**Background**
Laboratories and small packers still sort loose plastic tubes by hand. They want a white six-axis collaborative robot arm, with a tool for tubes, that works beside their staff without a fence.

**Goals**
- Carry 5 kg at the tool flange, at a reach of 994 mm from the upright axis.
- Turn every axis through at least 320°, at 120°/s or more; the three wrist axes at 200°/s or more.
- Return to a point within 0.1 mm.
- Stop when someone pushes with 50 N, half a metre from a turning axis. No single electrical fault may hide the push. ISO 10218-1 and ISO/TS 15066 apply.
- Take single tubes, 16 mm across, 100 mm long and up to 50 g, from a bin where they lie in any direction, and set them in a rack or pull them out.

**Constraints**
- Mass with the tool: 30 kg at most, so that two people can lift it.
- The arm without its tool is sealed to IP67 and can be wiped down.
- The stand has four M8 threads and two 6 mm dowels on a 132 mm circle. Customers' tools fit ISO 9409-1-50-4-M6.
- Our existing cabinet supplies 200 V motor phases, 24 V, 5 V and an RS-485 line. The cell offers 24 V, and vacuum at 0.8 bar through a 6 mm hose.
- The arm runs two shifts. A worn drive is changed at the customer's with hand tools, while the neighbouring drives stay in their links.
- Volume: 1,000 a year. Works cost without the cabinet: 9,000 euros at most.
- We are a machine builder with a turning and milling shop. Tooling may cost 15,000 euros for any one piece, and assembly is by hand.

---

**An arm that folds beside itself**

The 320° on every axis settles the layout. If upper arm and forearm lie in one plane, barrels of about 48 mm radius touch 200 mm from the elbow at a fold of 28°, which leaves at most 304°. So I set the upper arm 162 mm to the side of J1 and bring the forearm back into J1's plane. At mid-length the two barrels then keep at least 162 − 48 − 48 = 66 mm of air. What stops the forearm now is the shoulder, 65 mm in radius: with the forearm's own 50 mm they touch at a fold of asin(115 / 410) = 16.3°, which leaves about 327°.

The upper arm is 410 mm and the forearm 430 mm. The wrist adds 145 mm forward and 136 mm sideways, so the reach is √(985² + 136²) = 994 mm.

At full stretch the payload alone asks 5 × 9.81 × 0.985 = 48 N m of J2. With links and tool I estimate 124 N m at J2 and 57 N m at J3, to be confirmed by weighing. J5 sees 7.1 N m from the payload and about 9 N m with the tool and flange unit.

**Six joints from four drives**

Planetary gears are cheaper, but one arcminute of play is 0.29 mm at 985 mm, against the 0.1 mm allowed. I take strain wave gears of 100:1 with a large bore. J1 and J2 share size 32, rated 135 N m lasting and 233 N m peak. J3 has size 25 (70 and 110), J4 and J5 size 17 (27 and 37), J6 size 14 (7.7 and 19). J5 cannot use size 14, since 9 exceeds 7.7. J3 could use size 32, but its bought parts weigh 0.7 kg more, out at the elbow.

The large motor gives 1.8 N m; × 100 × 0.75 efficiency that is 135 N m. At 150°/s it runs at 2,500 rpm, and the wrist motors at 225°/s run at 3,750. J2's brake holds 1.9 × 100 = 190 N m, 1.5 times the weight moment.

Each drive is a cartridge: a crossed roller bearing at the output, then gear, frameless motor, brake and encoder round a hollow shaft. One such bearing takes tilt and thrust in 13 mm of length on the large size.

The flexible gear cup is held by eight M5 screws on a 41 mm circle. At 7 N m each clamps about 7 kN, so plain friction carries 8 × 7,000 × 0.15 × 0.0205 = 172 N m, less than the 233 N m peak. Diamond-coated shims in that face and in the hub's faces raise the grip. J4's cup screws need a friction of 68 / (6 × 2,500 × 0.011) = 0.41 when power fails, which the shims' maker must confirm. Cases are turned from 6061, hubs from 7075, and shafts from C45, hardened where a seal runs.

**Feeling a hand**

Motor current would be the free way to feel a push. But the large gear loses about 180 − 135 = 45 N m at full load, and a 50 N push at 0.5 m is only 25 N m. So every joint gets a torque sensor between its output and the next link.

The sensor lies outboard of the bearing and carries the arm's tilt as well. Eight deep, narrow ribs take the tilt and yield to torque; four thin webs in the middle plane carry the gauges. Two gauge bridges, each with its own electronics on the sensor's board, cover a fault in either. The three large sensors are 42CrMo4, the three small ones 7075. If power fails while all axes run at speed, I estimate up to about 590 MPa in the steel ones. Bar of their diameter comes with a yield of 650 MPa, which is too close for parts that carry the arm beside people and feel their push. So their blanks must be sawn off first, then hardened and tempered to a yield of at least 1.5 × 590 = 885 MPa, which makes them slower to mill; the model still has the bar as delivered. I leave out a second encoder at the output, to save cost.

**Hollow links that keep water out**

The links are bent, hollow and up to 530 mm long. Milling them from solid cannot reach round the bends, and a die-casting die of that size would far exceed 15,000 euros. Sand casting in A356 round one core suits 1,000 a year; the foundry treats the castings to T6, and we mill mouths and seats. Walls are 5 mm. At the upper arm's closed waist, 96 mm across, a 258 N m stop gives about 8 MPa, so there pouring sets the wall, not strength. The weaker sections at the windows are still to be worked out. Each window is framed by a rim at least 6.5 mm wide and 9.5 mm deep.

Six slanted windows at the bends let the core out, and later fingers and a spanner in. Their covers are moulded in PC-ABS, 2.5 mm thick. Foam gaskets are squeezed from 1.5 to 1 mm, and steel sleeves take the screws' force off the plastic. Lip seals close the turning seams. Three green aluminium bands are bonded on.

**Wires that twist, and a hose that cannot**

Slip rings in six joints would cost too much and fill the bores. Each drive instead has a harness of fine-stranded wire through its bore, tied at both ends and left free to twist. Sheet brackets lengthen the free stretch: J3 is laid out for 317° each way over 195 mm, which is 1,630° a metre; J6 reaches 1,780. The screened cores bear about 2,000. Harnesses end in plug pairs under the covers and come out with their drive.

The vacuum hose stays outside. J6's tube has a 6.6 mm bore, less two 0.4 mm bush walls, and the hose alone is 6 mm. Hose and gripper cable run in a conduit on three moulded saddles, two of which grip it: 850 mm lead up to the first grip, 1,250 mm on to the second, and 530 mm from there to its free end.

**Loose tubes**

Fingers alone cannot get under a tube that lies among others; a cup alone holds poorly when a tube is pulled from a rack. The tool has both. An oval cup, 36 × 15 mm, stands 87 mm beyond the gripper, and J6 turns it in line with the tube. On a flat face it would pull 424 mm² × 0.08 N/mm² = 34 N. The fingers open to 20 mm and hold by friction 2 × 0.2 × 40 = 16 N; a tube weighs 0.5 N. The tool pieces that we make are turned or milled from 6061, with no tooling, and dowels locate the faces from the flange to the stem's holder.

**Building and changing**

Drives are built and wired on the bench. The upper arm lies in a fixture and takes J2 and J3. Shoulder, J1 and base follow at one end; elbow, forearm with J4 and J5, wrist, J6 and flange at the other. Most link screws are reached through the windows, J6's from the tool end. Two at J2 and two at J5 lie behind the next drive, so they have hexagon heads for a ring spanner. J1's are reached from below, so the arm has to leave its stand for that one.

**What holds and what is still open**

- Payload: J3 has 57 of 70 N m; J2's 124 of 135 is too near for an estimate. If weighing puts either above its rating, the arm beyond it must get lighter.
- Reach: met, 994 mm.
- Travel: met with 360° to 450° on J1, J2 and the wrist axes. Met thinly on J3: with the upper arm upright it sweeps about 327° between two contacts with the shoulder, and the rest of its joint's 635° is out of reach. J2 gets its full turn only on a stand that lets the elbow pass under the base; a column as wide as the foot leaves it about 322°. There are no hard stops; the controller must keep links and tool apart and protect the wires.
- Speed: met by the drives' ratings, 150°/s against 120, and 225 against 200 at the wrist.
- Repeatability: to be tested.
- Push of 50 N: to be tested. The seam seals' drag bypasses the sensors and must be allowed for. The two channels share a 5 V feed, an RS-485 line and an encoder; a fault analysis must show that none can hide a push. Assessment to both standards is still to be done.
- Tubes: finger opening and grip met; the cup's seal on a 16 mm tube is to be tested. The buyer must say whether the rack has room for the open fingers, 23 mm from the tube's axis. A camera to find the tubes isn't in the model yet.
- Mass: met, 25.7 of 30 kg with an estimated tool.
- IP67 and wiping down: to be tested, the slanted covers above all.
- Stand, tool flange and vacuum: met, by circles of 132 and 50 mm and a 6 mm hose. Cabinet: voltages met, currents still to be checked.
- Drive change: met, with J1's exception.
- Two shifts: the drives' life is to be worked out.
- Volume: the processes suit 1,000 a year; our shop's hours have to be added up.
- Works cost and tooling: not costed. Shared drives, sand castings, two sizes of encoder board and no output encoders serve them.

Weak spots remain. If power fails while all axes run at speed, I estimate 258, 155, 68 and 58 N m on the gears of J2 to J5, above their repeated peaks; the gears' maker must confirm these as rare loads. At the far corners of travel the conduit bends on 12 to 15 mm where 18 is usual, and its cable twists beyond its rating. Wider loops and a cable for that twist are needed before release. Conduit and harnesses are wearing parts.

design.py (build123d, millimetres) builds the pieces and their assembly, and ends with product, the parts list, where each made piece names the folder of its shop programs. Its other words: bodies: what moves as one, the first standing still; joins: how the copies of a body hold; joints: a tree, each at 0 in the pose drawn; stops: copies that meet at the end of a range; couples: gears, screws, belts and cables; order: each copy with the way it comes from, and how far; show: about six seconds of the product at work; stands: false if it is held, hung or bolted down; mounted: what a wall, door or bench holds; yearly: how many are made in a year; spec: the ratings, loads, sizes and flows of such a product; drives: what moves each axis; tools: tool points with their payload; harnesses: wires and cables with their ends, holds and runs, cut to length; tolerances: datums, sizes and fits that matter, by piece. Part 1 of 4:

FILE: design.py
import math
from dataclasses import dataclass, replace
from functools import cache

from build123d import *


# ---------------------------------------------------------------- axes
SHOULDER_HEIGHT = 185
UPPER_ARM = 410
FOREARM = 430
ARM_OFFSET = 162  # the upper arm stands to the right of J1
WRIST_OFFSET = 136
FLANGE_REACH = 145
POSE = (-74, 7, -22, 3, -66, 116)  # J1 to J6; J3 counts from square to the upper arm
TRAVEL = (400, 360, 635, 380, 360, 450)
SPEED = (150, 150, 180, 225, 225, 225)

# ---------------------------------------------------------------- skin
# Each link lies in its own XY plane, X along it and Y to the robot's left.
SEAM = 0.6  # running gap between two links
BASE_TOP, J1_SEAM = 62, 92  # above the mounting face
J2_SEAM, J3_SEAM = 83, 66  # right of J1
J4_BAND, J4_SEAM = 86, 128  # ahead of J3
J5_SEAM = 63  # right of J4
J6_BAND, J6_SEAM = 67, 88  # ahead of J5
BASE_R, ELBOW_R, FOREARM_R, WRIST_R, FLANGE_R = 65, 55, 54, 48.5, 44


@dataclass(frozen=True)
class Skin:
    """Round barrels along a path with square bends."""
    path: tuple  # corners of the centre line
    radii: tuple  # for each barrel: (distance along it, radius)
    blend: float  # radius in the crook of a bend
    full: float = 2  # outside of a bend: 2 a ball, 4 nearly a mitre


SKINS = {
    "shoulder": Skin(((J1_SEAM - SHOULDER_HEIGHT, 0), (0, 0), (0, -J2_SEAM)),
                     (((0, BASE_R), (93, BASE_R)), ((0, BASE_R), (83, BASE_R))), 8, 4),
    "upper arm": Skin(((0, -J2_SEAM - SEAM), (0, -ARM_OFFSET), (UPPER_ARM, -ARM_OFFSET), (UPPER_ARM, -J3_SEAM - SEAM)),
                      (((0, BASE_R), (78, 64)),
                       ((0, 64), (50, 60), (130, 51.5), (215, 48), (310, 50), (370, 55), (410, 58)),
                       ((0, 58), (70, ELBOW_R))), 14),
    "elbow": Skin(((0, -J3_SEAM), (0, 0), (J4_BAND, 0)),
                  (((0, ELBOW_R), (66, 57)), ((0, 57), (86, ELBOW_R))), 8),
    "forearm": Skin(((J4_SEAM, 0), (FOREARM, 0), (FOREARM, -J5_SEAM)),
                    (((-42, ELBOW_R), (0, FOREARM_R), (85, 47), (176, 40), (236, 44), (280, 50), (302, 51)), ((0, 51), (63, WRIST_R))), 12),
    "wrist": Skin(((0, WRIST_OFFSET - J5_SEAM - SEAM), (0, 0), (J6_BAND, 0)),
                  (((0, WRIST_R), (72, 51)), ((0, 51), (35, 47), (67, FLANGE_R))), 14),
}
SECTION_POINTS, SECTION_STEP, FAN_LENGTH = 16, 6, 150

AT_BASE = Rot(0, 0, -90)
AT_SHOULDER = Pos(0, 0, SHOULDER_HEIGHT) * Rot(0, 0, POSE[0]) * Rot(0, -90, 0)
AT_UPPER_ARM = AT_SHOULDER * Rot(0, POSE[1], 0)
AT_ELBOW = AT_UPPER_ARM * Pos(UPPER_ARM, 0, 0) * Rot(0, 90 - POSE[2], 0)
AT_FOREARM = AT_ELBOW * Rot(POSE[3], 0, 0)
AT_WRIST = AT_FOREARM * Pos(FOREARM, -WRIST_OFFSET, 0) * Rot(0, -POSE[4], 0)
AT_FLANGE = AT_WRIST * Pos(FLANGE_REACH, 0, 0) * Rot(0, 90, 0) * Rot(0, 0, POSE[5])

# ---------------------------------------------------------------- castings and covers
WALL = 5
STOCK = 2  # left on cast faces for the mill
RIM_WIDTH, RIM_DEPTH, RIM_THREAD = 6.5, 9.5, 5.8  # the seat of a cover, with blind threads
LUG_R, BRACKET_LUG_R = 7.5, 4.5  # a cover screw's lug bears the whole boss, also when the core has shifted
MOTOR_ROOM = 2.5  # between a motor and raw casting
SPOT_FACE_D, SPOT_FACE_DEPTH = 11.5, 2
EARTH_FACE_D, EARTH_FACE_DEPTH, TOOTHED_WASHER = 10, 1, (4.3, 8, 1)  # each earth screw's seat is machined and stays bare
COVER_WALL = 2.5
COVER_LAND = 0.5  # blunts the rim where the dome runs out flat
GATE_SINK = 0.6  # the collar that takes the gate is cut back
GASKET, GASKET_CUT = 1, 1.5  # soft closed-cell foam, as fitted and as cut; it is drawn as cut. Under the covers it is self-adhesive
STOP_D = 6  # a collar round each cover screw sets the squeeze
SEALING_WASHER = (3.1, 7, 1)  # keeps the water in a screw's recess out of its sleeve
RECESS_D, COVER_BOSS_D, DRAFT = 8.5, 13.5, 1.5
RECESS_ROUND = 0.5  # blunts the lip where a recess runs out of the dome
LIMITER_D = 4  # a split steel sleeve round each screw through plastic takes the clamping force
PIN, PIN_SEAT, PIN_FIT = (3, 8), 4.5, 0.02  # dowels of tool flange and tool: size, depth pressed in, holes under and over size
PIN_POSITION, PIN_ROOM = 0.015, 0.03  # of the dowels in hubs and splines: tolerance zone of the holes, and the room that takes it up
PLAY, GUIDE_PLAY = 0.03, 0.1  # taken off pilots that centre, and off those that only guide
CASE_PLAY = 0.2  # of gear case and bearing cap in their link
GLUE = 0.06  # play of a bonded seat
LEAD, BROKEN = 0.5, 0.3  # lead-in chamfer, and that of an edge which a hand meets
SPIGOT_R = {"J1": 60.5, "J4": 50, "J6": 40}  # under the green bands
COLLAR_R = {"J1": 64, "J2": 63, "J3": 56, "J4": 54, "J5": 49, "J6": 44}  # thick rings inside the mouths


@dataclass(frozen=True)
class Cover:
    """The outside of a bend, cut off on a slanted plane."""
    link: str
    corner: tuple
    facing: float  # direction of the plane's normal in the link's XY plane
    offset: float  # of the plane from the corner
    screws: tuple  # along the plane, and to both sides
    lugs: tuple = ()  # further threads in the seat

    @property
    def frame(self):
        origin = Vector(self.corner) + Vector(polar(self.offset, self.facing))
        return Plane(origin, x_dir=polar(1, self.facing + 90), z_dir=polar(1, self.facing)).location


COVERS = {
    "Shoulder": Cover("shoulder", (0, 0), 45, 3, ((-30, 51), (36, 50), (76, 0))),
    "Lower arm": Cover("upper arm", (0, -ARM_OFFSET), 251, 22, ((-31, 41), (52, 38), (88, 0)), ((45, 28),)),
    "Upper arm": Cover("upper arm", (UPPER_ARM, -ARM_OFFSET), 290, 22, ((15, 42), (-42, 31))),
    "Elbow": Cover("elbow", (0, 0), 128, 4, ((35, 39), (-42, 39))),
    "Forearm": Cover("forearm", (FOREARM, 0), 65, 4, ((60, 26), (-22, 37))),
    "Wrist": Cover("wrist", (0, 0), 223, 4, ((-25, 37), (37, 29))),
}

# ---------------------------------------------------------------- base
FOOT_R, FOOT_HEIGHT, BASE_NECK_R, BASE_WAIST = 74.5, 10, 62.5, (66, 34)
FOOT_PCD, FOOT_HOLE, FOOT_POCKET_D, FOOT_HEAD, FOOT_FLUTE_LEAN = 132, 9, 17, 8, 0.12
FOOT_PIN, FOOT_PIN_DEPTH = 6, 8  # two H7 holes in the sole, for dowels in the stand
BOX_EARTH = (-77, 22, 52)  # seat of the screw for the cabinet's earth cable
BASE_ROOM_R = 50
BOX_REACH, BOX_WIDTH, BOX_TOP = 88, 76, 54
WINDOW_WIDTH, WINDOW_HEIGHT, WINDOW_DEPTH, WINDOW_Z, WINDOW_LAND = 56, 27, 50, 26, 3.5
PLATE_WIDTH, PLATE_HEIGHT, PLATE_THICK = 70, 40, 5
PLATE_SCREWS, SOCKET_PITCH, SOCKET_PLAY = (60, 30), 29, 0.2
SOCKET_THREAD, SOCKET_FLATS, SOCKET_D, SOCKET_NOSE, SOCKET_BACK, SOCKET_NUT = 20, 18.5, 25, 10, 21, 3.5  # push-pull, size 2K
BOTTOM_R, BOTTOM_GASKET_R, BOTTOM_SINK, BOTTOM_THICK, BOTTOM_PCD = 60.5, 54.3, 4, 2, 113

# ---------------------------------------------------------------- flange unit, from the tool face
FLANGE_NOSE, FLANGE_LID, LID_R, LID_PCD, FLANGE_ROOM_R = 9, 15, 41.5, 75, 34
LID_SPIGOT, LID_CORD, LID_GLAND = 2, 1, 1.4  # an O-ring in a chamfer
ISO_PILOT, ISO_RECESS, ISO_RECESS_DEPTH, ISO_PCD, ISO_PIN = 63, 31.5, 6, 50, 6  # ISO 9409-1-50-4-M6
TOOL_SOCKET_Z, TOOL_SOCKET_FLAT, TOOL_SOCKET_SIZE, TOOL_SOCKET_SCREWS = -26, 42.5, 20, 14
M12_FLANGE, M12_BARREL, M12_MOUTH, M12_DEPTH, M12_INSERT, M12_PCD = 2, 14, 4, 7.5, 8.1, 5  # female, A-coded, IEC 61076-2-101
M12_CAP_D, M12_CAP_TOP, M12_CAP_THREAD = 15, 13, 5.5

# ---------------------------------------------------------------- status light and batteries
LENS_LENGTH, LENS_WIDTH, LENS_FOOT, LENS_DRAFT, LENS_PEG = 54, 7, 48, 5, (-21, 0, 54)
LIGHT_BOARD, LIGHT_Z, LIGHT_SCREWS, LIGHT_BOSS_D = (30, 38), 46, 30, 5
BOARD = 1.6
PACK, PACK_LENGTH, PACK_X, PACK_Y, PACK_SOCKET = 18, 34, 62, 16, 6
BRACKET_BAR, BRACKET_TAB, BRACKET_LIP, BRACKET_DEPTH = 8, 12, 9, 35
SHEET, BEND_R = 1, 1

# ---------------------------------------------------------------- what holds and earths the wiring
TIE_FOOT, TIE_ROOT, TIE_TIP, TIE_WAIST, TIE_RISER, TIE_AT, TIE_END = 6, 14, 8, 5, 5, 10, 14
FORK_BAR, FORK_TIE_AT, FORK_EYE, PRONG = (8, 16), 11.5, 4.2, 8
REST_WIDTH, REST_LENGTH, POST_PLUG_Z, MOTOR_PLUG_TIES = 7, 17, 13, 12  # where a motor's plug pair is strapped on
BRIDGE, BRIDGE_NOSE, BRIDGE_SIDE = 6, 10, 6.5  # tie bridges cast in the two long links: their section, their reach past the last tie, and where the wires lie
BRIDGES = {  # Y of their rails and of the wall that they stand on; X of the two legs of each, and of the ties
    "upper arm": (-186, -215, ((136, 164), (283, 333)), (150, 297, 347)),
    "forearm": (14, 45, ((314, 343),), (328, 374)),
}
CABLE_TIE, PLUG_TIE = (3.6, 1), (2.5, 1)
HOUSINGS = {"Micro-Fit": (3, 1, 7), "DF11": (2, 2.1, 5.1), "PicoBlade": (1.25, 1.4, 3.3)}  # of plugs: pitch, what their walls add, thickness
MOTOR_PLUG, TOOL_PLUG = ("Micro-Fit", 4), ("PicoBlade", 4)  # and their columns of pins
TIE_X = {"J1": 45, "J2": 48, "J3": -41.5, "J4": 35, "J5": -34.5, "J6": 26.5}  # on the flange at each torque sensor
EARTHS = {  # the two ends of the earth wire across each joint: link, and the joint, radius and angle of the flange's thread
    "J1": {"foot": ("base", "J1", 42, 270), "head": ("shoulder", "J2", 42, 270)},
    "J2": {"foot": ("shoulder", "J2", 42, 90), "head": ("upper arm", "J2", 53, 348)},
    "J3": {"foot": ("elbow", "J3", 44, 90), "head": ("upper arm", "J3", 45, 347)},
    "J4": {"foot": ("elbow", "J4", 37, 80), "head": ("forearm", "J5", 37, 48)},
    "J5": {"foot": ("wrist", "J5", 37, 80), "head": ("forearm", "J5", 37, 312)},
    "J6": {"foot": ("flange", "J6", 29, 180), "head": ("wrist", "J6", 33, 285)},
    "Base sockets": {"pin": ("base", "J1", 42, 90), "shell": ("base", "J1", 42, 135)},
}

# ---------------------------------------------------------------- tool, from the tool face; the fingers point to +X
ADAPTER_THICK, ADAPTER_SPIGOT = 11, 4
TOOL_ARM_WIDTH, TOOL_ARM_BACK, TOOL_ARM_SCREWS = 46, 18, 22
GRIPPER_OFFSET = 48  # from J6, along Y; what the gripper carries counts from there
GRIPPER_X, GRIPPER_THICK, GRIPPER_Z, GRIPPER_FEET = (-24, 24), 36, (17, 80), (16, 18)
TOOL_PLATE_THICK, GRIPPER_SCREWS_X, GRIPPER_SCREWS_Z = 7, (-20, 20), (22, 75)
UNDER_PINS_X, SIDE_PINS_X, SIDE_PINS_Z = (-15, 15), -10, (32, 60)  # the gripper's dowel holes
JAW_Z, JAW_GAP, JAW_THICK, JAW_WIDTH, JAW_STROKE = 48, 6, 10, 16, 4
JAW_SHOULDER, JAW_TIP, TONGUE, RACK_LENGTH = 27, 40, 5, 26  # a jaw's tongue lies in its finger
FINGER_WIDTH, FINGER_SCREWS = 22, (31, 37)
FINGER_ROOT, FINGER_CRANK, FINGER_TIP, FINGER_BEVEL = 27.5, 49, 69, 7
FINGER_PAD, FINGER_INSIDE, FINGER_BACK = 6, 12.5, 19  # from the middle between the fingers
FINGER_SEAT = JAW_GAP + JAW_THICK
PAD_GROOVES, PAD_GROOVE_DEPTH = (55, 63), 1
TONGUE_PLAY, TONGUE_SEAT_R = 0.2, 3
STEM_Y, HOLDER_Z, HOLDER_THICK, HOLDER_WIDTH, HOLDER_PINS = 47, 68, 10, 22, 14
STEM_Z, STEM_D, STEM_THREAD, STEM_NUT = (61, 152), 14, 12, 6
FITTING_LENGTH, CUP_NECK, CUP_LENGTH, CUP_WIDTH, CUP_WALL, CUP_LIP = 16, 7, 36, 15, 1.4, 0.6
CUP_FLARE = ((0, 13, 8), (2, 22, 9), (4.5, 29, 11.5), (7, CUP_LENGTH, CUP_WIDTH))  # under the stud: length and width of the skirt

# ---------------------------------------------------------------- conduit saddles
CONDUIT_BORE, CONDUIT_D = 18, 19
SADDLE_WIDTH, SADDLE_TOP, SADDLE_LENGTH, SADDLE_HORN, SADDLE_BAR, SADDLE_WALL = 72, 52, 26, 26, 3, 2.5
EYE_WIDTH, TROUGH_FLOOR, TROUGH_R, TROUGH_LEAN = 34, 3, 12, 5
GUIDE_HORN, GUIDE_R = 29, 1.5  # of the saddle with a closed eye, which the conduit slides in
GUIDE_FLARE = ((0, -0.5), (4, -0.3), (8, 0.3), (11, 1), (14, 1.9))  # its bell mouths, from the middle outward
CLIP_SQUEEZE, CLIP_LEAD = 0.4, 3  # a forked rib in a trough grips the conduit
CONDUIT_LIFT = SADDLE_HORN - CONDUIT_D / 2
STRAP_WIDTH, STRAP_THICK = 20, 1.4
STRAPS = {"upper arm": (212, 48.1), "forearm": (308, 40.5)}  # along the link, and its radius there


@dataclass(frozen=True)
class Saddle:
    link: str
    turn: float  # about the link
    grips: bool
    skew: float = 0  # of the conduit in its clip

    r = property(lambda saddle: STRAPS[saddle.link][1])
    top = property(lambda saddle: saddle.r + (SADDLE_HORN if saddle.grips else GUIDE_HORN))
    foot = property(lambda saddle: math.sqrt((saddle.r + STRAP_THICK) ** 2 - (SADDLE_WIDTH / 2 - SADDLE_WALL) ** 2))


SADDLES = {"Upper arm saddle": Saddle("upper arm", 248, False), "Forearm saddle": Saddle("forearm", 0, True, 24),
           "Anchor saddle": Saddle("upper arm", 0, True, 3)}  # behind the upper arm, where the conduit's reserve loop begins

# ---------------------------------------------------------------- drives
# A drive's z runs from the face of its torque sensor toward its encoder.
SHAFT_BEARING, SEAL_WIDTH, WAVE_SPRING = 4, 4, 1
MOTOR_FRONT, MOTOR_WALL, WINDING, END_PLATE, END_SPIGOT, SPLINE_SINK = 11, 5, 4, 7, 2, 1.5
WINDING_AIR, STATOR_STOP = 2, 1  # between the end windings and any metal; the shoulder that the stack lies on
REAR_LIP, END_FLOAT = 1.5, 0.05  # the rear bearing locates the rotor shaft, between the end plate's lip and the brake's spigot
HUB_LENGTH, HUB_TIGHT, HUB_TEETH, HUB_TOOTH, TOOTH_PLAY = 8.5, 0.02, 12, (0.8, 2.2), 0.04  # the brake's splined hub
CASE_DOWEL, DOWEL_OUT = 16, 3.5  # one pin clocks gear, motor case and link
SENSOR_SINK, SENSOR_RELIEF, SPACER = 2, 1, 3
RING_Z, READ_GAP, READ_HEAD, SET_SCREW = (0.5, 5), 1.5, (6, 5, 1), (2, 4)  # the encoder's ring over the brake, and its read head
POST, CAP_BOSS, CAP_WALL, CAP_GAP = RING_Z[1] + READ_GAP + READ_HEAD[2], 5, 1.5, 0.8  # the gap under the cap's rim clears its gate
CAP_HEIGHT = POST + BOARD + CAP_BOSS
SHAFT_FLAT = 0.5
NOTCH_WIDTH, NOTCH_DEPTH, LEAD_EXIT = 12, 11, 5  # for the motor's leads
LEADS_WAY_D, LEADS_WAY_DEPTH = 20, {32: 4.5, 25: 4.5, 17: 9, 14: 7.5}  # in the link's flange, for them and their plug to pass as the drive goes in
SEAM_SEAL, SEAL_LIP, SEAL_GRIP = 2.5, 0.4, 0.12
CASE_CORD, CASE_GLAND = 1.2, (0.95, 1.6)  # the O-ring between a drive and its link
SHIM = 0.15  # diamond-coated foil in the bolted faces of splines and hub
BEARING_SHIM = 0.3  # each ring of the output bearing is measured with its pocket, and its shim picked for the nip
NIP, HUB_NIP = 0.03, 0.01  # on the outer ring, and on the inner, where most of the screws' force has to reach the hub
BUSH_FLANGE, BUSH_SHANK, BUSH_WALL = 1.5, 4, 0.4
WEB_ANGLE, RIB_ANGLE, FOIL = 45, 15, 0.3  # in each quarter of a torque sensor, to both sides of its middle


@dataclass(frozen=True)
class Head:
    """The boards, cap, tie plate and ring section that two sizes of drive share."""
    name: str
    board_d: float
    bore: float
    posts: float  # half the side of their square
    plug_r: float
    out_pins: int  # of the encoder board's second socket
    ring_d: float
    amplifier_d: float
    amplifier_bore: float
    amplifier_r: float  # its screws and its plugs
    retainer: tuple  # the wave generator's retaining ring: thickness, wall, groove width and depth, shaft beyond the wave generator

    track_r = property(lambda head: head.ring_d / 2 - 2)
    cap_r = property(lambda head: head.board_d / 2 + 2)


LARGE = Head("large", 62, 22, 17, 23, 10, 40, 52, 22, 19, (0.6, 2, 0.7, 0.5, 2.2))
SMALL = Head("small", 45, 15, 12.5, 16.5, 6, 29, 36, 14, 13, (0.4, 1.2, 0.5, 0.3, 1.3))
BUS_PINS = ("+5V", "GND", "A", "B", "SCREEN", "VBAT")  # of each bus socket; the large encoder board's second one also takes the batteries
CELL_PINS = ("CELL1", "GND", "CELL2", "GND")
HEAT_PINS = ("NTC", "GND")  # an encoder board's first socket also takes the thermistor in its motor's winding


@dataclass(frozen=True)
class Tie:
    """A sheet bracket with a foot, a riser and a top that a harness is tied to. Its height lengthens the stretch that twists."""
    kind: str  # a plate carries a motor's plugs under its top, a post on its riser; a fork has a prong for each of two plug pairs
    head: Head
    height: float
    root: float = TIE_ROOT
    plugs: tuple = ()  # of a fork: along the top, and to each side

    at = property(lambda tie: FORK_TIE_AT if tie.kind == "fork" else TIE_AT)
    rest = property(lambda tie: tie.head.cap_r + 1 - tie.head.posts)


TIES = {"Tie plate large": Tie("plate", LARGE, 9), "Tie plate small": Tie("plate", SMALL, 9),
        "Tie post large": Tie("post", LARGE, 40), "Tie post small": Tie("post", SMALL, 30),
        "Tie fork low": Tie("fork", SMALL, 10, 17, (20, 20)), "Tie fork middle": Tie("fork", SMALL, 20, 20, (30, 26)),
        "Tie fork high": Tie("fork", SMALL, 54, 20, (26, 20))}
TIED = {  # at a drive's encoder, and at its torque sensor
    "J1": {"head": "Tie plate large", "foot": "Tie fork middle"}, "J2": {"head": "Tie plate large", "foot": "Tie fork middle"},
    "J3": {"head": "Tie post large", "foot": "Tie fork high"}, "J4": {"head": "Tie post small", "foot": "Tie plate small"},
    "J5": {"head": "Tie plate small", "foot": "Tie fork low"}, "J6": {"head": "Tie post small", "foot": "Tie fork low"},
}


@dataclass(frozen=True)
class Drive:
    size: int
    head: Head
    count: int  # screws in each circle
    case_d: float
    mount: tuple  # circle, screw, its length, the motor case's flange, the link's flange
    tie_screw: float
    dowel: tuple
    bearing: tuple  # crossed roller: bore, outside, width
    sensor: tuple  # outside, thickness, windows' middle radius, their width, rib
    web: tuple  # that the gauges lie on: its pocket, width, thickness
    link: tuple  # circle, screw, its length, the link's flange
    hub: tuple  # circle, screw, its length
    hub_pins: tuple  # circle, dowel, its length
    spline: tuple  # outside, width, circle, screw, its length
    cup: tuple  # outside, length, bore, boss, its thickness
    cup_screws: tuple  # circle, screw, its length
    motor: tuple  # outside, stack, rotor outside, rotor bore, N m
    shaft: tuple  # journal, bearing outside, bore
    tube: tuple  # outside, bore
    tube_seal: tuple  # outside, width
    dust_seal: tuple  # bore, outside
    brake: tuple  # thickness, N m, screw length
    torque: tuple  # lasting and peak N m at the joint
    grams: tuple  # gear set, crossed roller bearing, motor, brake

    bearing_z = property(lambda d: d.sensor[1] + 6)
    shoulder_z = property(lambda d: d.bearing_z + d.bearing[2])
    cup_z = property(lambda d: d.shoulder_z + 3)
    motor_z = property(lambda d: d.cup_z + d.cup[1])
    wave_z = property(lambda d: d.motor_z - d.spline[1])
    seat_z = property(lambda d: d.motor_z + d.mount[3])
    room_z = property(lambda d: d.motor_z + MOTOR_FRONT)
    stack_z = property(lambda d: d.room_z + WINDING_AIR + WINDING)
    plate_z = property(lambda d: d.stack_z + d.motor[1] + WINDING + WINDING_AIR)
    rear_z = property(lambda d: d.plate_z + REAR_LIP)
    hub_z = property(lambda d: d.rear_z + SHAFT_BEARING)
    brake_z = property(lambda d: d.plate_z + END_PLATE)
    head_z = property(lambda d: d.brake_z + d.brake[0])
    motor_r = property(lambda d: d.motor[0] / 2 + MOTOR_WALL)
    passage_r = property(lambda d: max(d.motor_r, d.head.posts + TIE_END) + 1)
    tube_z = property(lambda d: (SENSOR_RELIEF, d.head_z + POST + BOARD))
    collar_r = property(lambda d: d.bearing[0] / 2 + 4)
    nose_r = property(lambda d: d.tube[0] / 2 + 2)
    land_r = property(lambda d: d.bearing[0] / 2 + 5)
    link_bore_r = property(lambda d: max(d.link[0] - SPOT_FACE_D - 1.5, d.head.amplifier_d + 2) / 2)
    sensor_metal = property(lambda d: "alloy steel 42CrMo4" if d.head == LARGE else "aluminium 7075-T6")  # the steel bar comes quenched and tempered


D32 = Drive(32, LARGE, 8, 116, mount=(100, 5, 60, 8, 10), tie_screw=50, dowel=(5, 10), bearing=(60, 90, 13),
            sensor=(90, 9, 33, 5, 2), web=(7, 5, 0.6), link=(80, 5, 16, 8), hub=(49, 5, 20), hub_pins=(52, 4, 14), spline=(110, 10, 100, 4, 20),
            cup=(82, 22, 32, 52, 3.5), cup_screws=(41, 5, 12), motor=(80, 20, 54, 34, 1.8), shaft=(30, 37, 22),
            tube=(20, 18), tube_seal=(26, 4), dust_seal=(32, 42), brake=(13, 1.9, 20), torque=(135, 233), grams=(510, 300, 600, 400))
D25 = Drive(25, LARGE, 8, 100, mount=(92, 4, 55, 8, 10), tie_screw=45, dowel=(4, 10), bearing=(50, 80, 13),
            sensor=(80, 9, 28.5, 5, 1), web=(6, 4, 0.5), link=(71, 5, 16, 8), hub=(41, 4, 20), hub_pins=(42, 4, 14), spline=(85, 7, 75, 3, 12),
            cup=(63, 17, 24, 42, 3), cup_screws=(32, 4, 12), motor=(70, 13, 47, 34, 0.95), shaft=(30, 37, 22),
            tube=(20, 18), tube_seal=(26, 4), dust_seal=(32, 42), brake=(12, 0.9, 20), torque=(70, 110), grams=(240, 270, 320, 290))
D17 = Drive(17, SMALL, 6, 80, mount=(72, 4, 45, 6, 9), tie_screw=35, dowel=(3, 8), bearing=(40, 65, 10),
            sensor=(62, 8, 20.5, 4, 2), web=(6, 4, 0.6), link=(53, 4, 12, 6), hub=(28, 3, 16), hub_pins=(28, 3, 12), spline=(60, 5, 54, 3, 10),
            cup=(44, 13, 16, 29, 2.5), cup_screws=(22, 3, 8), motor=(50, 14, 33, 26, 0.4), shaft=(20, 27, 14),
            tube=(12, 10), tube_seal=(16, 3), dust_seal=(22, 28), brake=(12, 0.35, 20), torque=(27, 37), grams=(100, 150, 160, 160))
D14 = Drive(14, SMALL, 6, 70, mount=(63, 3, 45, 7, 10), tie_screw=35, dowel=(3, 8), bearing=(30, 55, 10),
            sensor=(55, 8, 18, 4, 0.8), web=(6, 3.5, 0.5), link=(47, 3, 12, 6), hub=(23, 3, 16), hub_pins=(24, 3, 12), spline=(50, 4.5, 44, 3, 10),
            cup=(36, 11, 13, 26, 2), cup_screws=(19, 3, 8), motor=(40, 12, 25, 18, 0.15), shaft=(15, 21, 11),
            tube=(8, 6.6), tube_seal=(12, 3), dust_seal=(16, 22), brake=(12, 0.2, 20), torque=(7.7, 19), grams=(60, 120, 90, 110))


@dataclass(frozen=True)
class Joint:
    """A drive's case sits in one link; the other is screwed to its torque sensor."""
    drive: Drive
    case_link: str
    in_case_link: Location
    case_mouth: float  # the drive's z at which that link begins
    sensor_link: str
    in_sensor_link: Location
    sensor_mouth: float  # the drive's z at which that link ends


def seat(origin, x_dir, z_dir):
    return Plane(origin, x_dir=x_dir, z_dir=z_dir).location


X, Y, Z = Vector(1, 0, 0), Vector(0, 1, 0), Vector(0, 0, 1)
J1_FACE, J2_FACE, J3_FACE, J4_FACE, J5_FACE, J6_FACE = 50, 64, 44, 106, 87, 106  # sensor faces, counted as the seams
BASE_SPIGOT = 6
HEX_HEADS = {"J2": (3, 4), "J5": (0, 5)}  # these link screws lie behind the next drive: a ring spanner turns them from the cover's window
JOINTS = {
    "J1": Joint(D32, "shoulder", seat((J1_FACE - SHOULDER_HEIGHT, 0, 0), Y, X), J1_SEAM - J1_FACE,
                "base", seat((0, 0, J1_FACE), X, Z), BASE_TOP + BASE_SPIGOT - J1_FACE),
    "J2": Joint(D32, "upper arm", seat((0, -J2_FACE, 0), X, -Y), J2_SEAM + SEAM - J2_FACE,
                "shoulder", seat((0, -J2_FACE, 0), X, -Y), J2_SEAM - J2_FACE),
    "J3": Joint(D25, "upper arm", seat((UPPER_ARM, -J3_FACE, 0), -X, -Y), J3_SEAM + SEAM - J3_FACE,
                "elbow", seat((0, -J3_FACE, 0), X, -Y), J3_SEAM - J3_FACE),
    "J4": Joint(D17, "forearm", seat((J4_FACE, 0, 0), Y, X), J4_SEAM - J4_FACE,
                "elbow", seat((J4_FACE, 0, 0), Y, X), J4_SEAM - SEAM - J4_FACE),
    "J5": Joint(D17, "forearm", seat((FOREARM, -J5_FACE, 0), -X, Y), J5_FACE - J5_SEAM,
                "wrist", seat((0, WRIST_OFFSET - J5_FACE, 0), X, Y), J5_FACE - J5_SEAM - SEAM),
    "J6": Joint(D14, "wrist", seat((J6_FACE, 0, 0), -Y, -X), J6_FACE - J6_SEAM + SEAM,
                "flange", seat((0, 0, J6_FACE - FLANGE_REACH), X, -Z), J6_FACE - J6_SEAM),
}
LINKS = {"base": AT_BASE, "shoulder": AT_SHOULDER, "upper arm": AT_UPPER_ARM, "elbow": AT_ELBOW,
         "forearm": AT_FOREARM, "wrist": AT_WRIST, "flange": AT_FLANGE}
CASTINGS = {"shoulder": "Shoulder housing", "upper arm": "Upper arm", "elbow": "Elbow housing", "forearm": "Forearm", "wrist": "Wrist housing"}

# ---------------------------------------------------------------- ISO metric screws
# In the drives and joints they are class 12.9 with thread locker; in or on aluminium M3 gets 1.5 N m, M4 3.5 N m and M5 7 N m.
# Those through covers and caps get 0.5 N m and no thread locker, which would crack the plastic. Washers come captive on their screws.
PITCH = {2: 0.4, 2.5: 0.45, 3: 0.5, 4: 0.7, 5: 0.8, 6: 1, 12: 1, 20: 1}
CLEAR = {2: 2.4, 2.5: 2.9, 3: 3.4, 4: 4.5, 5: 5.5, 6: 6.6}
HEAD_D = {2: 3.8, 2.5: 4.5, 3: 5.5, 4: 7, 5: 8.5, 6: 10}
SINK_D = {3: 6, 4: 8, 5: 9.5, 6: 11}
WASHER = {2.5: (2.7, 6, 0.5), 3: (3.2, 7, 0.5), 4: (4.3, 9, 0.8), 5: (5.3, 10, 1)}  # ISO 7089
KEY = {2: 1.5, 2.5: 2, 3: 2.5, 4: 3, 5: 4, 6: 5}
HEXAGON = {4: (7, 2.8), 5: (8, 3.5)}  # ISO 4017: across flats, height
SCREW_NAMES = {"ISO4762": "Screw", "ISO7380": "Button screw", "ISO4017": "Hex screw"}
UP = (Align.CENTER, Align.CENTER, Align.MIN)
DOWN = (Align.CENTER, Align.CENTER, Align.MAX)


# ================================================================ skin
def polar(r, angle):
    return r * math.cos(math.radians(angle)), r * math.sin(math.radians(angle))


def radius_at(rows, s):
    """A barrel's radius at s, on a smooth curve through its rows that is level at both ends."""
    rates = [(b[1] - a[1]) / (b[0] - a[0]) for a, b in zip(rows, rows[1:])]
    slopes = [0, *((p + q) / 2 if p * q > 0 else 0 for p, q in zip(rates, rates[1:])), 0]
    for (s0, r0), (s1, r1), p, q in zip(rows, rows[1:], slopes, slopes[1:]):
        if s <= s1:
            t, h = (s - s0) / (s1 - s0), s1 - s0
            return r0 + (r1 - r0) * t * t * (3 - 2 * t) + h * t * (1 - t) * (p * (1 - t) - q * t)
    return rows[-1][1]


@cache
def barrels(skin):
    """Start, direction, length and radii of each barrel."""
    return [(a, ((b[0] - a[0]) / math.dist(a, b), (b[1] - a[1]) / math.dist(a, b)), math.dist(a, b), rows)
            for a, b, rows in zip(skin.path, skin.path[1:], skin.radii)]


def height_over(skin, x, y, z):
    """How far a point lies outside the skin."""
    near = []
    for (x0, y0), (dx, dy), length, rows in barrels(skin):
        along, across = (x - x0) * dx + (y - y0) * dy, (y - y0) * dx - (x - x0) * dy
        s = min(max(along, 0), length)
        out = math.hypot((abs(along - s) ** skin.full + abs(across) ** skin.full) ** (1 / skin.full), z) or 1
        near.append((out - radius_at(rows, s), ((x - x0 - s * dx) / out, (y - y0 - s * dy) / out, z / out)))
    (a, normal_a), (b, normal_b) = sorted(near)[:2]
    width = 1.2 * skin.blend * math.dist(normal_a, normal_b) / math.sqrt(2)
    return a - (width - b + a) ** 2 / (4 * width) if b - a < width else a


def skin_section(skin, centre, inward, wall):
    """The upper half of the outline in an upright plane through centre, wall inside the skin."""
    points = []
    for k in range(SECTION_POINTS + 1):
        c, s = polar(1, 180 * k / SECTION_POINTS)
        r, short = 0, 20
        while abs(short) > 1e-6:
            r += 0.8 * short
            spot = (centre[0] + inward[0] * c * r, centre[1] + inward[1] * c * r, s * r)
            short = -wall - height_over(skin, *spot)
        points.append(Vector(spot))
    rise = [(points[1] * 8 - points[2]).Z / 6, (points[-3] - points[-2] * 8).Z / 6]
    return Edge.make_spline(points, [Vector(0, 0, z) for z in rise], parameters=list(range(SECTION_POINTS + 1)), scale=False)


@cache
def skin_body(link, wall=0):
    """A link's outer body, or the room inside a wall: one loft, whose sections fan round each bend."""
    skin, sections = SKINS[link], []
    legs = barrels(skin)
    hand = legs[0][1][0] * legs[1][1][1] - legs[0][1][1] * legs[1][1][0]
    for k, ((x0, y0), (dx, dy), length, _) in enumerate(legs):
        count, fan = min(round(length / SECTION_STEP), 30), min(length, FAN_LENGTH)
        for i in range(k > 0, count + 1):
            s = length * i / count - (length - count * SECTION_STEP) * math.sin(math.tau * i / count) / math.tau
            lean = shift = 0
            for other, far, sign in ((k - 1, s, 1), (k + 1, length - s, -1)):
                if 0 <= other < len(legs) and far < fan:
                    pivot = min(length, legs[other][2])
                    lean = sign * (1 - far / fan) ** (fan / pivot)
                    shift = pivot / 5 * lean ** 2
            inward = (lean * dx - hand * dy, lean * dy + hand * dx)
            sections.append(skin_section(skin, (x0 + s * dx + shift * inward[0], y0 + s * dy + shift * inward[1]), inward, wall))
    top = Shell.make_loft([Wire([edge]) for edge in sections]).face()
    ends = [Face(Wire([edge, edge.mirror(Plane.XY)])) for edge in (sections[0], sections[-1])]
    return Solid(Shell([top, top.mirror(Plane.XY), *ends]))


def point(frame, *p):
    return list((frame * Pos(*p)).position)


def way(frame, *p):
    return list((frame * Pos(*p)).position - frame.position)


# ================================================================ features
@dataclass(frozen=True)
class Holes:
    kind: str  # drill, flat (a counterbore), tap or ream
    d: float
    depth: float
    spots: list
    into: Vector
    blind: bool = False

    def placed(self, frame):
        return replace(self, spots=[point(frame, *p) for p in self.spots], into=Vector(way(frame, *self.into)))

    @property
    def pilot(self):
        """Diameter and depth of the drilled hole."""
        if self.kind == "tap":
            return self.d - PITCH[self.d], self.depth + 2 * PITCH[self.d] * self.blind
        return (round(self.d) - 0.2, self.depth + 0.6 * self.blind) if self.kind == "ream" else (self.d, self.depth)


def circle(pcd, count, z, start=0.5):
    """Spots on a bolt circle; start is in pitches."""
    return [(*polar(pcd / 2, (k + start) * 360 / count), z) for k in range(count)]


def corners(a, b):
    return [(i * a / 2, j * b / 2) for i in (1, -1) for j in (1, -1)]


def both_sides(spots):
    return [(u, side * v) for u, v in spots for side in ((1, -1) if v else (1,))]


def counterbored(m, depth, sink, spots, into):
    return [Holes("drill", CLEAR[m], depth, spots, into), Holes("flat", SINK_D[m], sink, spots, into, True)]


def pin_holes(spots, into, tight=False):
    """A dowel is pressed to the floor of one piece, and slides into the other."""
    return Holes("ream", PIN[0] + (-PIN_FIT if tight else PIN_FIT), PIN_SEAT if tight else PIN[1] - PIN_SEAT + 0.4, spots, into, True)


def bore(all_holes):
    """Cuts holes in the part that is being built."""
    for holes in all_holes:
        with Locations(*(Plane(spot, z_dir=holes.into) for spot in holes.spots)):
            Cylinder(holes.d / 2, holes.depth, align=UP, mode=Mode.SUBTRACT)
            if holes.pilot[1] > holes.depth:
                Cylinder(holes.pilot[0] / 2, holes.pilot[1], align=UP, mode=Mode.SUBTRACT)


def eased(*outline):
    """A closed outline; a third number chamfers that corner."""
    out = []
    for before, corner, after in zip(outline[-1:] + outline, outline, outline[1:] + outline):
        for other in (before, after) if len(corner) > 2 else ():
            share = corner[2] / math.dist(corner[:2], other[:2])
            out.append((corner[0] + (other[0] - corner[0]) * share, corner[1] + (other[1] - corner[1]) * share))
        out += [corner] * (len(corner) == 2)
    return out


def half_section(outline):
    """The sketch of (radius, z) corners that is revolved about Z."""
    with BuildSketch(Plane.XZ) as sketch:
        with BuildLine():
            Polyline(*outline, close=True)
        make_face()
    return sketch.sketch


def turned(outline, holes=()):
    with BuildPart() as piece:
        revolve(half_section(outline), Axis.Z)
        bore(holes)
    return piece.part


def ring(inner_r, outer_r, z0, z1, holes=()):
    return turned([(inner_r, z0), (outer_r, z0), (outer_r, z1), (inner_r, z1)], holes)


def eased_ring(inner_r, outer_r, z, width, edge, holes=()):
    return turned(eased((inner_r, z, edge), (outer_r, z, edge), (outer_r, z + width, edge), (inner_r, z + width, edge)), holes)


def drafted(r, height):
    return r + height * math.tan(math.radians(DRAFT))


# ================================================================ drives: made pieces
def tie_spots(d, z):
    return circle(d.mount[0], 2, z, 0.5 / d.count)


def case_dowel_spot(d, z):
    return circle(d.mount[0], 1, z, 0.5 - 0.25 / d.count)


def stack_holes(d, z, depth, into=Z):
    """For the mounting screws, and for the two screws that keep a loose drive together."""
    return [Holes("drill", CLEAR[d.mount[1]], depth, circle(d.mount[0], d.count, z), into), Holes("drill", CLEAR[3], depth, tie_spots(d, z), into)]


def hub_pin_spots(d, z):
    """Opposite each other, between the hub's screws."""
    return circle(d.hub_pins[0], 2, z, 2 * (d.count // 4) / d.count)


def hub_pin_z(d):
    return (d.sensor[1] + SHIM + d.bearing_z - d.hub_pins[2]) / 2


def hub_pin_holes(d, z, into):
    """Two dowels are pressed through the clamp ring, and key the torque sensor to the output hub."""
    return Holes("ream", d.hub_pins[1] + PIN_ROOM, round(d.sensor[1] - hub_pin_z(d) + 0.3, 1), hub_pin_spots(d, z), into, True)


def web_pockets(d):
    """Sunk from both faces, they leave four thin webs in the sensor's middle plane."""
    (_, thick, middle, *_), (pocket, _, web) = d.sensor, d.web
    return [Holes("flat", pocket, (thick + into.Z * SENSOR_RELIEF - web) / 2, circle(2 * middle, 4, z), into, True) for z, into in ((0, Z), (thick, -Z))]


def torque_sensor_shape(d):
    outside, thick, middle, width, _ = d.sensor
    r, rim = (outside - GUIDE_PLAY) / 2, middle + width / 2
    return (eased((d.nose_r, SENSOR_RELIEF), (rim - 0.5, SENSOR_RELIEF), (rim - 0.5, 0), (r, 0, LEAD), (r, thick, LEAD), (d.nose_r, thick, LEAD)),
            [Holes("tap", d.link[1], thick, circle(d.link[0], d.count, 0), Z),
             Holes("ream", d.dowel[0] - 0.02, thick, circle(d.link[0], 1, 0, 0), Z),
             Holes("tap", 2, thick - SENSOR_RELIEF, circle(2 * d.head.amplifier_r, 2, SENSOR_RELIEF, 0), Z),
             *counterbored(d.hub[1], thick - SENSOR_RELIEF, d.hub[1], circle(d.hub[0], d.count, SENSOR_RELIEF), Z),
             hub_pin_holes(d, thick, -Z), *web_pockets(d)])


def sensor_windows(d):
    """The windows between two ribs, and those between a rib and a web: half the arc between their end centres, and the angles of their middles."""
    _, _, middle, width, rib = d.sensor
    at_rib, at_web = (math.degrees(math.asin((width + left) / 2 / middle)) for left in (rib, d.web[1]))
    start, stop, quarters = RIB_ANGLE + at_rib, WEB_ANGLE - at_web, range(0, 360, 90)
    return ((RIB_ANGLE - at_rib, list(quarters)),
            ((stop - start) / 2, [quarter + side * (start + stop) / 2 for quarter in quarters for side in (-1, 1)]))


@cache
def make_torque_sensor(d):
    """Eight ribs, deep but narrow, carry the arm's tilting moment from rim to hub and give way to torque.
    The torque shears four gauged webs, which lie in the plane that tilting does not stretch."""
    outline, holes = torque_sensor_shape(d)
    _, thick, middle, width, _ = d.sensor
    arcs = [(CenterArc((0, 0), middle, -half, 2 * half), turn) for half, turns in sensor_windows(d) for turn in turns]
    with BuildPart() as sensor:
        revolve(half_section(outline), Axis.Z)
        with BuildSketch():
            for arc, turn in arcs:
                SlotArc(arc, width, rotation=turn)
        extrude(amount=thick, mode=Mode.SUBTRACT)
        bore(holes)
    return sensor.part


def clamp_ring_shape(d):
    front, pad = d.sensor[1] + SHIM, d.sensor[2] - d.sensor[3] / 2 - 0.5
    return (eased((d.nose_r, front), (pad, front), (pad + 0.7, front + 0.7), (d.land_r, front + 0.7), (d.land_r, d.bearing_z, LEAD), (d.nose_r, d.bearing_z, LEAD)),
            [Holes("drill", CLEAR[d.hub[1]], d.bearing_z - front, circle(d.hub[0], d.count, front), Z),
             Holes("ream", d.hub_pins[1] - PIN_FIT, d.bearing_z - front, hub_pin_spots(d, front), Z)])


@cache
def make_clamp_ring(d):
    """Clamps the output bearing's inner ring; the lip seal runs on its rim."""
    return turned(*clamp_ring_shape(d))


def output_hub_shape(d):
    nose, journal, collar, inside = d.nose_r - PLAY / 2, d.bearing[0] / 2, d.collar_r, d.tube[0] / 2
    front, shoulder, rear, pilot = d.bearing_z + SHIM, d.shoulder_z + BEARING_SHIM - HUB_NIP, d.cup_z - SHIM, (d.cup[2] - PLAY) / 2
    front_depth = SENSOR_RELIEF + d.hub[1] + d.hub[2] - front + 2 * PITCH[d.hub[1]]
    rear_depth = d.cup_screws[2] - d.cup[4] - SHIM + 2 * PITCH[d.cup_screws[1]]
    return (eased((inside, SENSOR_RELIEF), (nose, SENSOR_RELIEF, LEAD), (nose, front), (journal, front, LEAD), (journal, shoulder),
                  (collar, shoulder), (collar, rear, LEAD), (pilot, rear), (pilot, d.cup_z + 2, 0.3), (inside, d.cup_z + 2, 0.3)),
            [Holes("tap", d.hub[1], front_depth, circle(d.hub[0], d.count, front), Z, True), hub_pin_holes(d, front, Z),
             Holes("tap", d.cup_screws[1], rear_depth, circle(d.cup_screws[0], d.count, rear, 0), -Z, True)])


@cache
def make_output_hub(d):
    return turned(*output_hub_shape(d))


def bearing_cap_shape(d):
    front, face, inside, lip = d.sensor[1] + 1, d.bearing_z - 1, d.land_r + 4, (d.bearing[1] - PLAY) / 2
    r = (d.case_d - CASE_PLAY) / 2
    return (eased((inside, front, 0.3), (r, front, LEAD), (r, face), (lip, face), (lip, d.bearing_z + NIP, 0.3), (inside, d.bearing_z + NIP)),
            stack_holes(d, front, face - front))


@cache
def make_bearing_cap(d):
    return turned(*bearing_cap_shape(d))


def spline_spots(d, z):
    return circle(d.spline[2], d.count, z, 0)


def gear_case_shape(d):
    front, rear, r = d.bearing_z - 1, d.motor_z - SPLINE_SINK, (d.case_d - CASE_PLAY) / 2
    seat_r, spline_r, gland_r, gland_z = d.bearing[1] / 2, d.spline[0] / 2, d.case_d / 2 - CASE_GLAND[0], rear - CASE_GLAND[1]
    floor, shoulder, room_r, lip_r = d.wave_z - SHIM, d.shoulder_z + BEARING_SHIM, max(d.cup[0] / 2 + 1, d.collar_r) + 0.3, seat_r - 4
    step, (m, length) = d.cup_z if room_r > lip_r else shoulder + 0.3, d.spline[3:]
    top = floor if d.mount[0] < d.spline[0] else rear
    dowel = [Holes("ream", d.dowel[0] + 0.02, 5.5, case_dowel_spot(d, rear), -Z, True)] * (top == rear)
    return (eased((seat_r, front, LEAD), (r, front), (r, gland_z), (gland_r, gland_z), (gland_r, rear), (spline_r, rear, 0.3), (spline_r, floor),
                  (room_r, floor), (room_r, step), (lip_r, step), (lip_r, shoulder), (seat_r, shoulder)),
            [*stack_holes(d, top, top - front, -Z), *dowel, Holes("tap", m, length - d.spline[1] + 1.5 * PITCH[m], spline_spots(d, floor), -Z, True)])


@cache
def make_gear_case(d):
    """The seam seal runs on its hard anodised rim."""
    return turned(*gear_case_shape(d))


def plate_spots(d, z):
    return circle(2 * d.motor_r - MOTOR_WALL, 4, z)


def motor_case_shape(d):
    front, rear, r = d.motor_z - SPLINE_SINK, d.plate_z + END_SPIGOT, (d.case_d - GUIDE_PLAY) / 2
    stator_r, seat_r, spline_r, relief_r = (d.motor[0] + GLUE) / 2, d.shaft[1] / 2 + 0.01, d.spline[0] / 2, d.cup[0] / 2 + 1
    lip, face, m = d.room_z - SHAFT_BEARING - WAVE_SPRING, d.motor_z + 0.2, d.spline[3]
    return (eased((spline_r, front, 0.3), (r, front), (r, d.seat_z, LEAD), (d.motor_r, d.seat_z), (d.motor_r, rear), (stator_r, rear, 0.3),
                  (stator_r, d.stack_z), (stator_r - STATOR_STOP, d.stack_z), (stator_r - STATOR_STOP, d.room_z), (seat_r, d.room_z, 0.3), (seat_r, lip), (seat_r - 1, lip),
                  (seat_r - 1, lip - 1), (seat_r, lip - 1), (seat_r, d.motor_z + 1, 0.3), (relief_r, d.motor_z + 1), (relief_r, face), (spline_r, face)),
            [stack_holes(d, front, d.seat_z - front)[0],
             Holes("tap", 3, d.seat_z - front, tie_spots(d, front), Z),
             Holes("ream", d.dowel[0] - 0.02, d.seat_z - front, case_dowel_spot(d, front), Z),
             Holes("flat", HEAD_D[m] + 1, SPLINE_SINK + m + 0.3, spline_spots(d, front), Z, True)])


@cache
def make_motor_case(d):
    outline, holes = motor_case_shape(d)
    with BuildPart() as case:
        revolve(half_section(outline), Axis.Z)
        with Locations((d.motor_r, 0, d.plate_z - 1)):
            Box(2 * NOTCH_DEPTH, NOTCH_WIDTH, END_PLATE, align=UP, mode=Mode.SUBTRACT)
        bore([*holes, end_plate_threads(d)])
    return case.part


def end_plate_threads(d):
    return Holes("tap", 2.5, 7, plate_spots(d, d.plate_z + END_SPIGOT), -Z, True)


def end_plate_shape(d):
    face, spigot, seat_r = d.plate_z + END_SPIGOT, d.motor[0] / 2, d.shaft[1] / 2
    return (eased((seat_r - 1, d.plate_z), (spigot, d.plate_z, LEAD), (spigot, face), (d.motor_r, face), (d.motor_r, d.brake_z),
                  (seat_r, d.brake_z, 0.3), (seat_r, d.rear_z), (seat_r - 1, d.rear_z)),
            [Holes("drill", CLEAR[2.5], END_PLATE - END_SPIGOT, plate_spots(d, d.brake_z), -Z)])


@cache
def make_end_plate(d):
    outline, holes = end_plate_shape(d)
    with BuildPart() as plate:
        revolve(half_section(outline), Axis.Z)
        with BuildSketch(Plane.XY.offset(d.plate_z)):
            with Locations((d.motor_r, 0)):
                RectangleRounded(2 * NOTCH_DEPTH, NOTCH_WIDTH, 3)
        extrude(amount=END_PLATE, mode=Mode.SUBTRACT)
        bore(holes)
    return plate.part


def shaft_nose(d):
    return d.wave_z - d.head.retainer[4]

def rotor_shaft_shape(d):
    journal, inside, body = d.shaft[0] / 2 + 0.005, d.shaft[2] / 2, (d.motor[3] - GLUE) / 2
    ends, hub, abut = (d.shaft[0] - 1 - PLAY) / 2, (d.shaft[0] - 0.5 + HUB_TIGHT) / 2, d.shaft[0] / 2 + 1
    front, seal_r, (step, rear) = shaft_nose(d), d.tube_seal[0] / 2, (d.head_z + z for z in RING_Z)
    return eased((seal_r, front, 0.2), (ends, front, 0.3), (ends, d.motor_z), (journal, d.motor_z, 0.2), (journal, d.room_z), (abut, d.room_z),
                 (abut, d.room_z + 2), (body + 1.5, d.room_z + 2), (body + 1.5, d.stack_z), (body, d.stack_z), (body, d.plate_z - 3), (abut, d.plate_z - 1),
                 (abut, d.rear_z), (journal, d.rear_z), (journal, d.hub_z - 0.5), (hub, d.hub_z), (hub, step), (ends, step),
                 (ends, rear, 0.3), (inside, rear), (inside, front + d.tube_seal[1]), (seal_r, front + d.tube_seal[1])), []


def shaft_groove(d):
    """Radius, start and end of the groove for the wave generator's retaining ring."""
    _, _, width, depth, _ = d.head.retainer
    return (d.shaft[0] - 1) / 2 - depth, d.wave_z - width, d.wave_z


def shaft_flats(d, play=0):
    """Distance from the axis, start and end of the flats that drive the wave generator, and the brake's hub and the encoder's ring."""
    depth = SHAFT_FLAT + play
    return (((d.shaft[0] - 1) / 2 - depth, shaft_nose(d), d.motor_z), ((d.shaft[0] - 0.5) / 2 - depth, d.hub_z, d.head_z + RING_Z[1]))


def beyond_flat(x, z0, z1, mode=Mode.ADD):
    with Locations((x + 0.5, 0, z0)):
        Box(1, 2 * math.sqrt(2 * x), z1 - z0, align=UP, mode=mode)


@cache
def make_rotor_shaft(d):
    with BuildPart() as shaft:
        revolve(half_section(rotor_shaft_shape(d)[0]), Axis.Z)
        r, z0, z1 = shaft_groove(d)
        add(ring(r, r + 1, z0, z1), mode=Mode.SUBTRACT)
        for flat in shaft_flats(d, PLAY):
            beyond_flat(*flat, Mode.SUBTRACT)
    return shaft.part


def cable_tube_shape(d, under=GLUE):
    r, inside, (front, rear) = (d.tube[0] - under) / 2, d.tube[1] / 2, d.tube_z
    return [(inside, front), (r - 0.2, front), (r, front + LEAD), (r, rear - LEAD), (r - 0.2, rear), (inside, rear)], []


@cache
def make_cable_tube(d):
    """It is bonded in the hub, turns with the output and keeps the wires off the rotor shaft. The seal in that shaft runs on it, so it is hardened and ground."""
    return turned(*cable_tube_shape(d))


def post_spots(head):
    return corners(2 * head.posts, 2 * head.posts)


def encoder_cap_outside(head):
    with BuildPart() as body:
        Cone(drafted(head.cap_r, CAP_HEIGHT), head.cap_r, CAP_HEIGHT, align=UP)
        fillet(body.edges().sort_by(Axis.Z)[-1], 2)
        split(bisect_by=Plane.XY.offset(CAP_GAP))
    return body.part


@cache
def make_encoder_cap(head):
    """Black cap over the encoder board, with a way for the harness and two windows for plugs."""
    ceiling, board_top = CAP_HEIGHT - CAP_WALL, POST + BOARD
    inside, boss_r = head.cap_r - CAP_WALL, LIMITER_D / 2 + 1.2
    with BuildPart() as cap:
        add(encoder_cap_outside(head))
        Cone(drafted(inside, ceiling), inside, ceiling, align=UP, mode=Mode.SUBTRACT)
        fillet(cap.edges(Select.LAST).filter_by(GeomType.CIRCLE).sort_by(Axis.Z)[-1], CAP_WALL / 2)
        with Locations(*((x, y, board_top) for x, y in post_spots(head))):
            Cone(boss_r, drafted(boss_r, ceiling - board_top), ceiling - board_top, align=UP)
            Cone(drafted(LIMITER_D / 2, CAP_BOSS), LIMITER_D / 2, CAP_BOSS, align=UP, mode=Mode.SUBTRACT)
        with BuildSketch(Plane.XY.offset(ceiling)):
            Circle(head.bore / 2 + 3)
            for side, pins in ((-1, len(BUS_PINS + HEAT_PINS)), (1, head.out_pins)):
                with Locations((0, side * (head.plug_r + 0.5))):
                    RectangleRounded(1.25 * pins + 5, 7.5, 1)
        extrude(amount=CAP_WALL, taper=3, mode=Mode.SUBTRACT)
    return cap.part


@cache
def make_encoder_board(head):
    return ring(head.bore / 2, head.board_d / 2, 0, BOARD, [Holes("drill", 2.7, BOARD, [(x, y, 0) for x, y in post_spots(head)], Z)])


@cache
def make_sensor_board(head):
    return ring(head.amplifier_bore / 2, head.amplifier_d / 2, 0, BOARD, [Holes("drill", 2.2, BOARD, circle(2 * head.amplifier_r, 2, 0, 0), Z)])


def folded(middle_line, width):
    """Sheet bent along a middle line in XZ."""
    with BuildPart() as strip:
        with BuildSketch(Plane.XZ):
            with BuildLine():
                FilletPolyline(*middle_line, radius=BEND_R + SHEET / 2)
            trace(line_width=SHEET)
        extrude(amount=width / 2, both=True)
    return strip.part


def tie_plan(tie, grown=0):
    """Half of the outline from above; in the flat, the top lies further out."""
    foot, side, root = TIE_FOOT / 2, tie.head.posts + TIE_FOOT / 2, tie.root / 2
    top = [(TIE_AT - 1.5, root), (TIE_AT - 1.5, TIE_WAIST / 2), (TIE_AT + 2, TIE_WAIST / 2), (TIE_AT + 2, TIE_TIP / 2), (TIE_END, TIE_TIP / 2)]
    if tie.kind == "plate":
        top[-1:] = [(tie.rest, TIE_TIP / 2), (tie.rest, REST_LENGTH / 2), (tie.rest + REST_WIDTH, REST_LENGTH / 2)]
    if tie.kind == "fork":
        (near, far), tip, outer, inner = FORK_BAR, tie.plugs[0] + PRONG - 2, tie.plugs[1] + PRONG / 2, tie.plugs[1] - PRONG / 2
        top = [(near, root), (near, outer - 4), (near + 4, outer), (tip, outer), (tip, inner), (far, inner)]
    return [(-foot, side - 1.5), (1.5 - foot, side), (foot, side), (foot, root), *((x + grown, y) for x, y in top)]


def tie_holes(tie, grown=0):
    """Place and size of the screws' holes, and of the two eyes that a fork's cable tie passes."""
    eyes = [(tie.at + grown, (TIE_WAIST + FORK_EYE) / 2, FORK_EYE)] * (tie.kind == "fork")
    return [(x, side * y, d) for x, y, d in [(0, tie.head.posts, CLEAR[2.5]), *eyes] for side in (1, -1)]


def whole(half):
    return [*((x, -y) for x, y in half), *reversed(half)]


@cache
def make_tie(name):
    tie = TIES[name]
    low, high, riser, plan = SHEET / 2, tie.height - SHEET / 2, TIE_RISER + SHEET / 2, whole(tie_plan(tie))
    length, width = map(max, zip(*plan))
    with BuildPart() as bracket:
        add(folded([(-TIE_FOOT, low), (riser, low), (riser, high), (length + 1, high)], 2 * width + 2))
        with BuildSketch():
            Polygon(*plan, align=None)
            for x, y, d in tie_holes(tie):
                with Locations((x, y)):
                    Circle(d / 2, mode=Mode.SUBTRACT)
        extrude(amount=tie.height, mode=Mode.INTERSECT)
    return bracket.part


@cache
def make_plug_tie(width, height, bar):
    """Round a plug and the bar of sheet under it, along X; without its head"""
    side = max(width, bar) / 2
    with BuildPart() as tie:
        with BuildSketch(Plane.YZ):
            inside = Polygon((-bar / 2, -SHEET), (bar / 2, -SHEET), (side, 0), (width / 2, height), (-width / 2, height), (-side, 0), align=None)
            offset(amount=PLUG_TIE[1])
            add(inside, mode=Mode.SUBTRACT)
        extrude(amount=PLUG_TIE[0] / 2, both=True)
    return tie.part


# ================================================================ drives: bought pieces
@cache
def make_circular_spline(d):
    outside, width, _, m, _ = d.spline
    passing = [*stack_holes(d, d.wave_z, width), Holes("ream", d.dowel[0] + PIN_ROOM, width, case_dowel_spot(d, d.wave_z), Z)] * (d.mount[0] < outside)
    return eased_ring(d.cup[0] / 2 + 0.2, (outside - PLAY) / 2, d.wave_z, width, 0.3, [Holes("drill", CLEAR[m], width, spline_spots(d, d.wave_z), Z), *passing])


@cache
def make_flexspline(d):
    r, inside, boss, z = d.cup[0] / 2, d.cup[2] / 2, d.cup[3] / 2, d.cup_z
    return turned(eased((inside, z, LEAD), (boss, z), (boss, z + 0.7), (r, z + 0.7), (r, d.motor_z), (r - 0.8, d.motor_z), (r - 0.8, z + 1.4),
                        (boss, z + 1.4), (boss, z + d.cup[4]), (inside, z + d.cup[4])),
                  [Holes("drill", CLEAR[d.cup_screws[1]], d.cup[4], circle(d.cup_screws[0], d.count, z, 0), Z)])


@cache
def make_spline_shim(d):
    outside, _, _, m, _ = d.spline
    passing = stack_holes(d, 0, SHIM) if d.mount[0] < outside else []
    return ring(d.cup[0] / 2 + 1, outside / 2 - 0.2, 0, SHIM, [Holes("drill", CLEAR[m], SHIM, spline_spots(d, 0), Z), *passing])


@cache
def make_cup_shim(d):
    pcd, m, _ = d.cup_screws
    return ring(d.cup[2] / 2 + 0.2, d.cup[3] / 2, 0, SHIM, [Holes("drill", CLEAR[m], SHIM, circle(pcd, d.count, 0, 0), Z)])


@cache
def make_hub_shim(d):
    pcd, m, _ = d.hub
    return ring(d.nose_r + 0.2, pcd / 2 + m, 0, SHIM,
                [Holes("drill", CLEAR[m], SHIM, circle(pcd, d.count, 0), Z), Holes("drill", d.hub_pins[1] + 0.2, SHIM, hub_pin_spots(d, 0), Z)])


@cache
def make_inner_shim(d):
    return ring(d.bearing[0] / 2 + 0.05, d.collar_r, d.shoulder_z, d.shoulder_z + BEARING_SHIM)


@cache
def make_outer_shim(d):
    return ring(d.bearing[1] / 2 - 4, d.bearing[1] / 2 - 0.05, d.shoulder_z, d.shoulder_z + BEARING_SHIM)


@cache
def make_wave_generator(d):
    """The oval cam with its thin ball bearing"""
    inside, r = (d.shaft[0] - 1) / 2, d.cup[0] / 2 - 1
    with BuildPart() as cam:
        revolve(half_section(eased((inside, d.wave_z), (r, d.wave_z, 0.3), (r, d.motor_z, 0.3), (inside, d.motor_z, 0.1))), Axis.Z)
        beyond_flat(shaft_flats(d)[0][0], d.wave_z, d.motor_z)
    return cam.part


@cache
def make_retaining_ring(d):
    """Its gap lies at the shaft's flat."""
    (thick, wall, *_), r = d.head.retainer, shaft_groove(d)[0]
    with BuildPart() as snap_ring:
        add(ring(r, r + wall, d.wave_z - thick, d.wave_z))
        with Locations((r, 0, d.wave_z)):
            Box(4 * wall, 2 * wall, thick, align=DOWN, mode=Mode.SUBTRACT)
    return snap_ring.part


def race(bore_d, outside_d, width, z, outer, rollers):
    """A bearing's ring. The inner one carries the balls or crossed rollers as one unbroken row"""
    section, edge = (outside_d - bore_d) / 2, LEAD if rollers else 0.3
    inner_r, size = outside_d / 2 - 0.35 * section if outer else bore_d / 2, 0.28 * section + 0.02 * outer
    with BuildPart() as piece:
        add(eased_ring(inner_r, inner_r + 0.35 * section, z, width, edge))
        with BuildSketch(Plane.XZ):
            with Locations(((bore_d + section) / 2, z + width / 2)):
                RegularPolygon(size, 4) if rollers else Circle(size)
        revolve(axis=Axis.Z, mode=Mode.SUBTRACT if outer else Mode.ADD)
    return piece.part


@cache
def make_output_bearing_inner(d):
    return race(*d.bearing, d.bearing_z, outer=False, rollers=True)


@cache
def make_output_bearing_outer(d):
    return race(*d.bearing, d.bearing_z, outer=True, rollers=True)


@cache
def make_shaft_bearing_inner(d):
    return race(*d.shaft[:2], SHAFT_BEARING, 0, outer=False, rollers=False)


@cache
def make_shaft_bearing_outer(d):
    return race(*d.shaft[:2], SHAFT_BEARING, 0, outer=True, rollers=False)


@cache
def make_wave_spring(d):
    """As fitted, without its waves"""
    return ring(d.shaft[1] / 2 - 1.4, d.shaft[1] / 2 - 0.3, d.room_z - SHAFT_BEARING - WAVE_SPRING, d.room_z - SHAFT_BEARING)
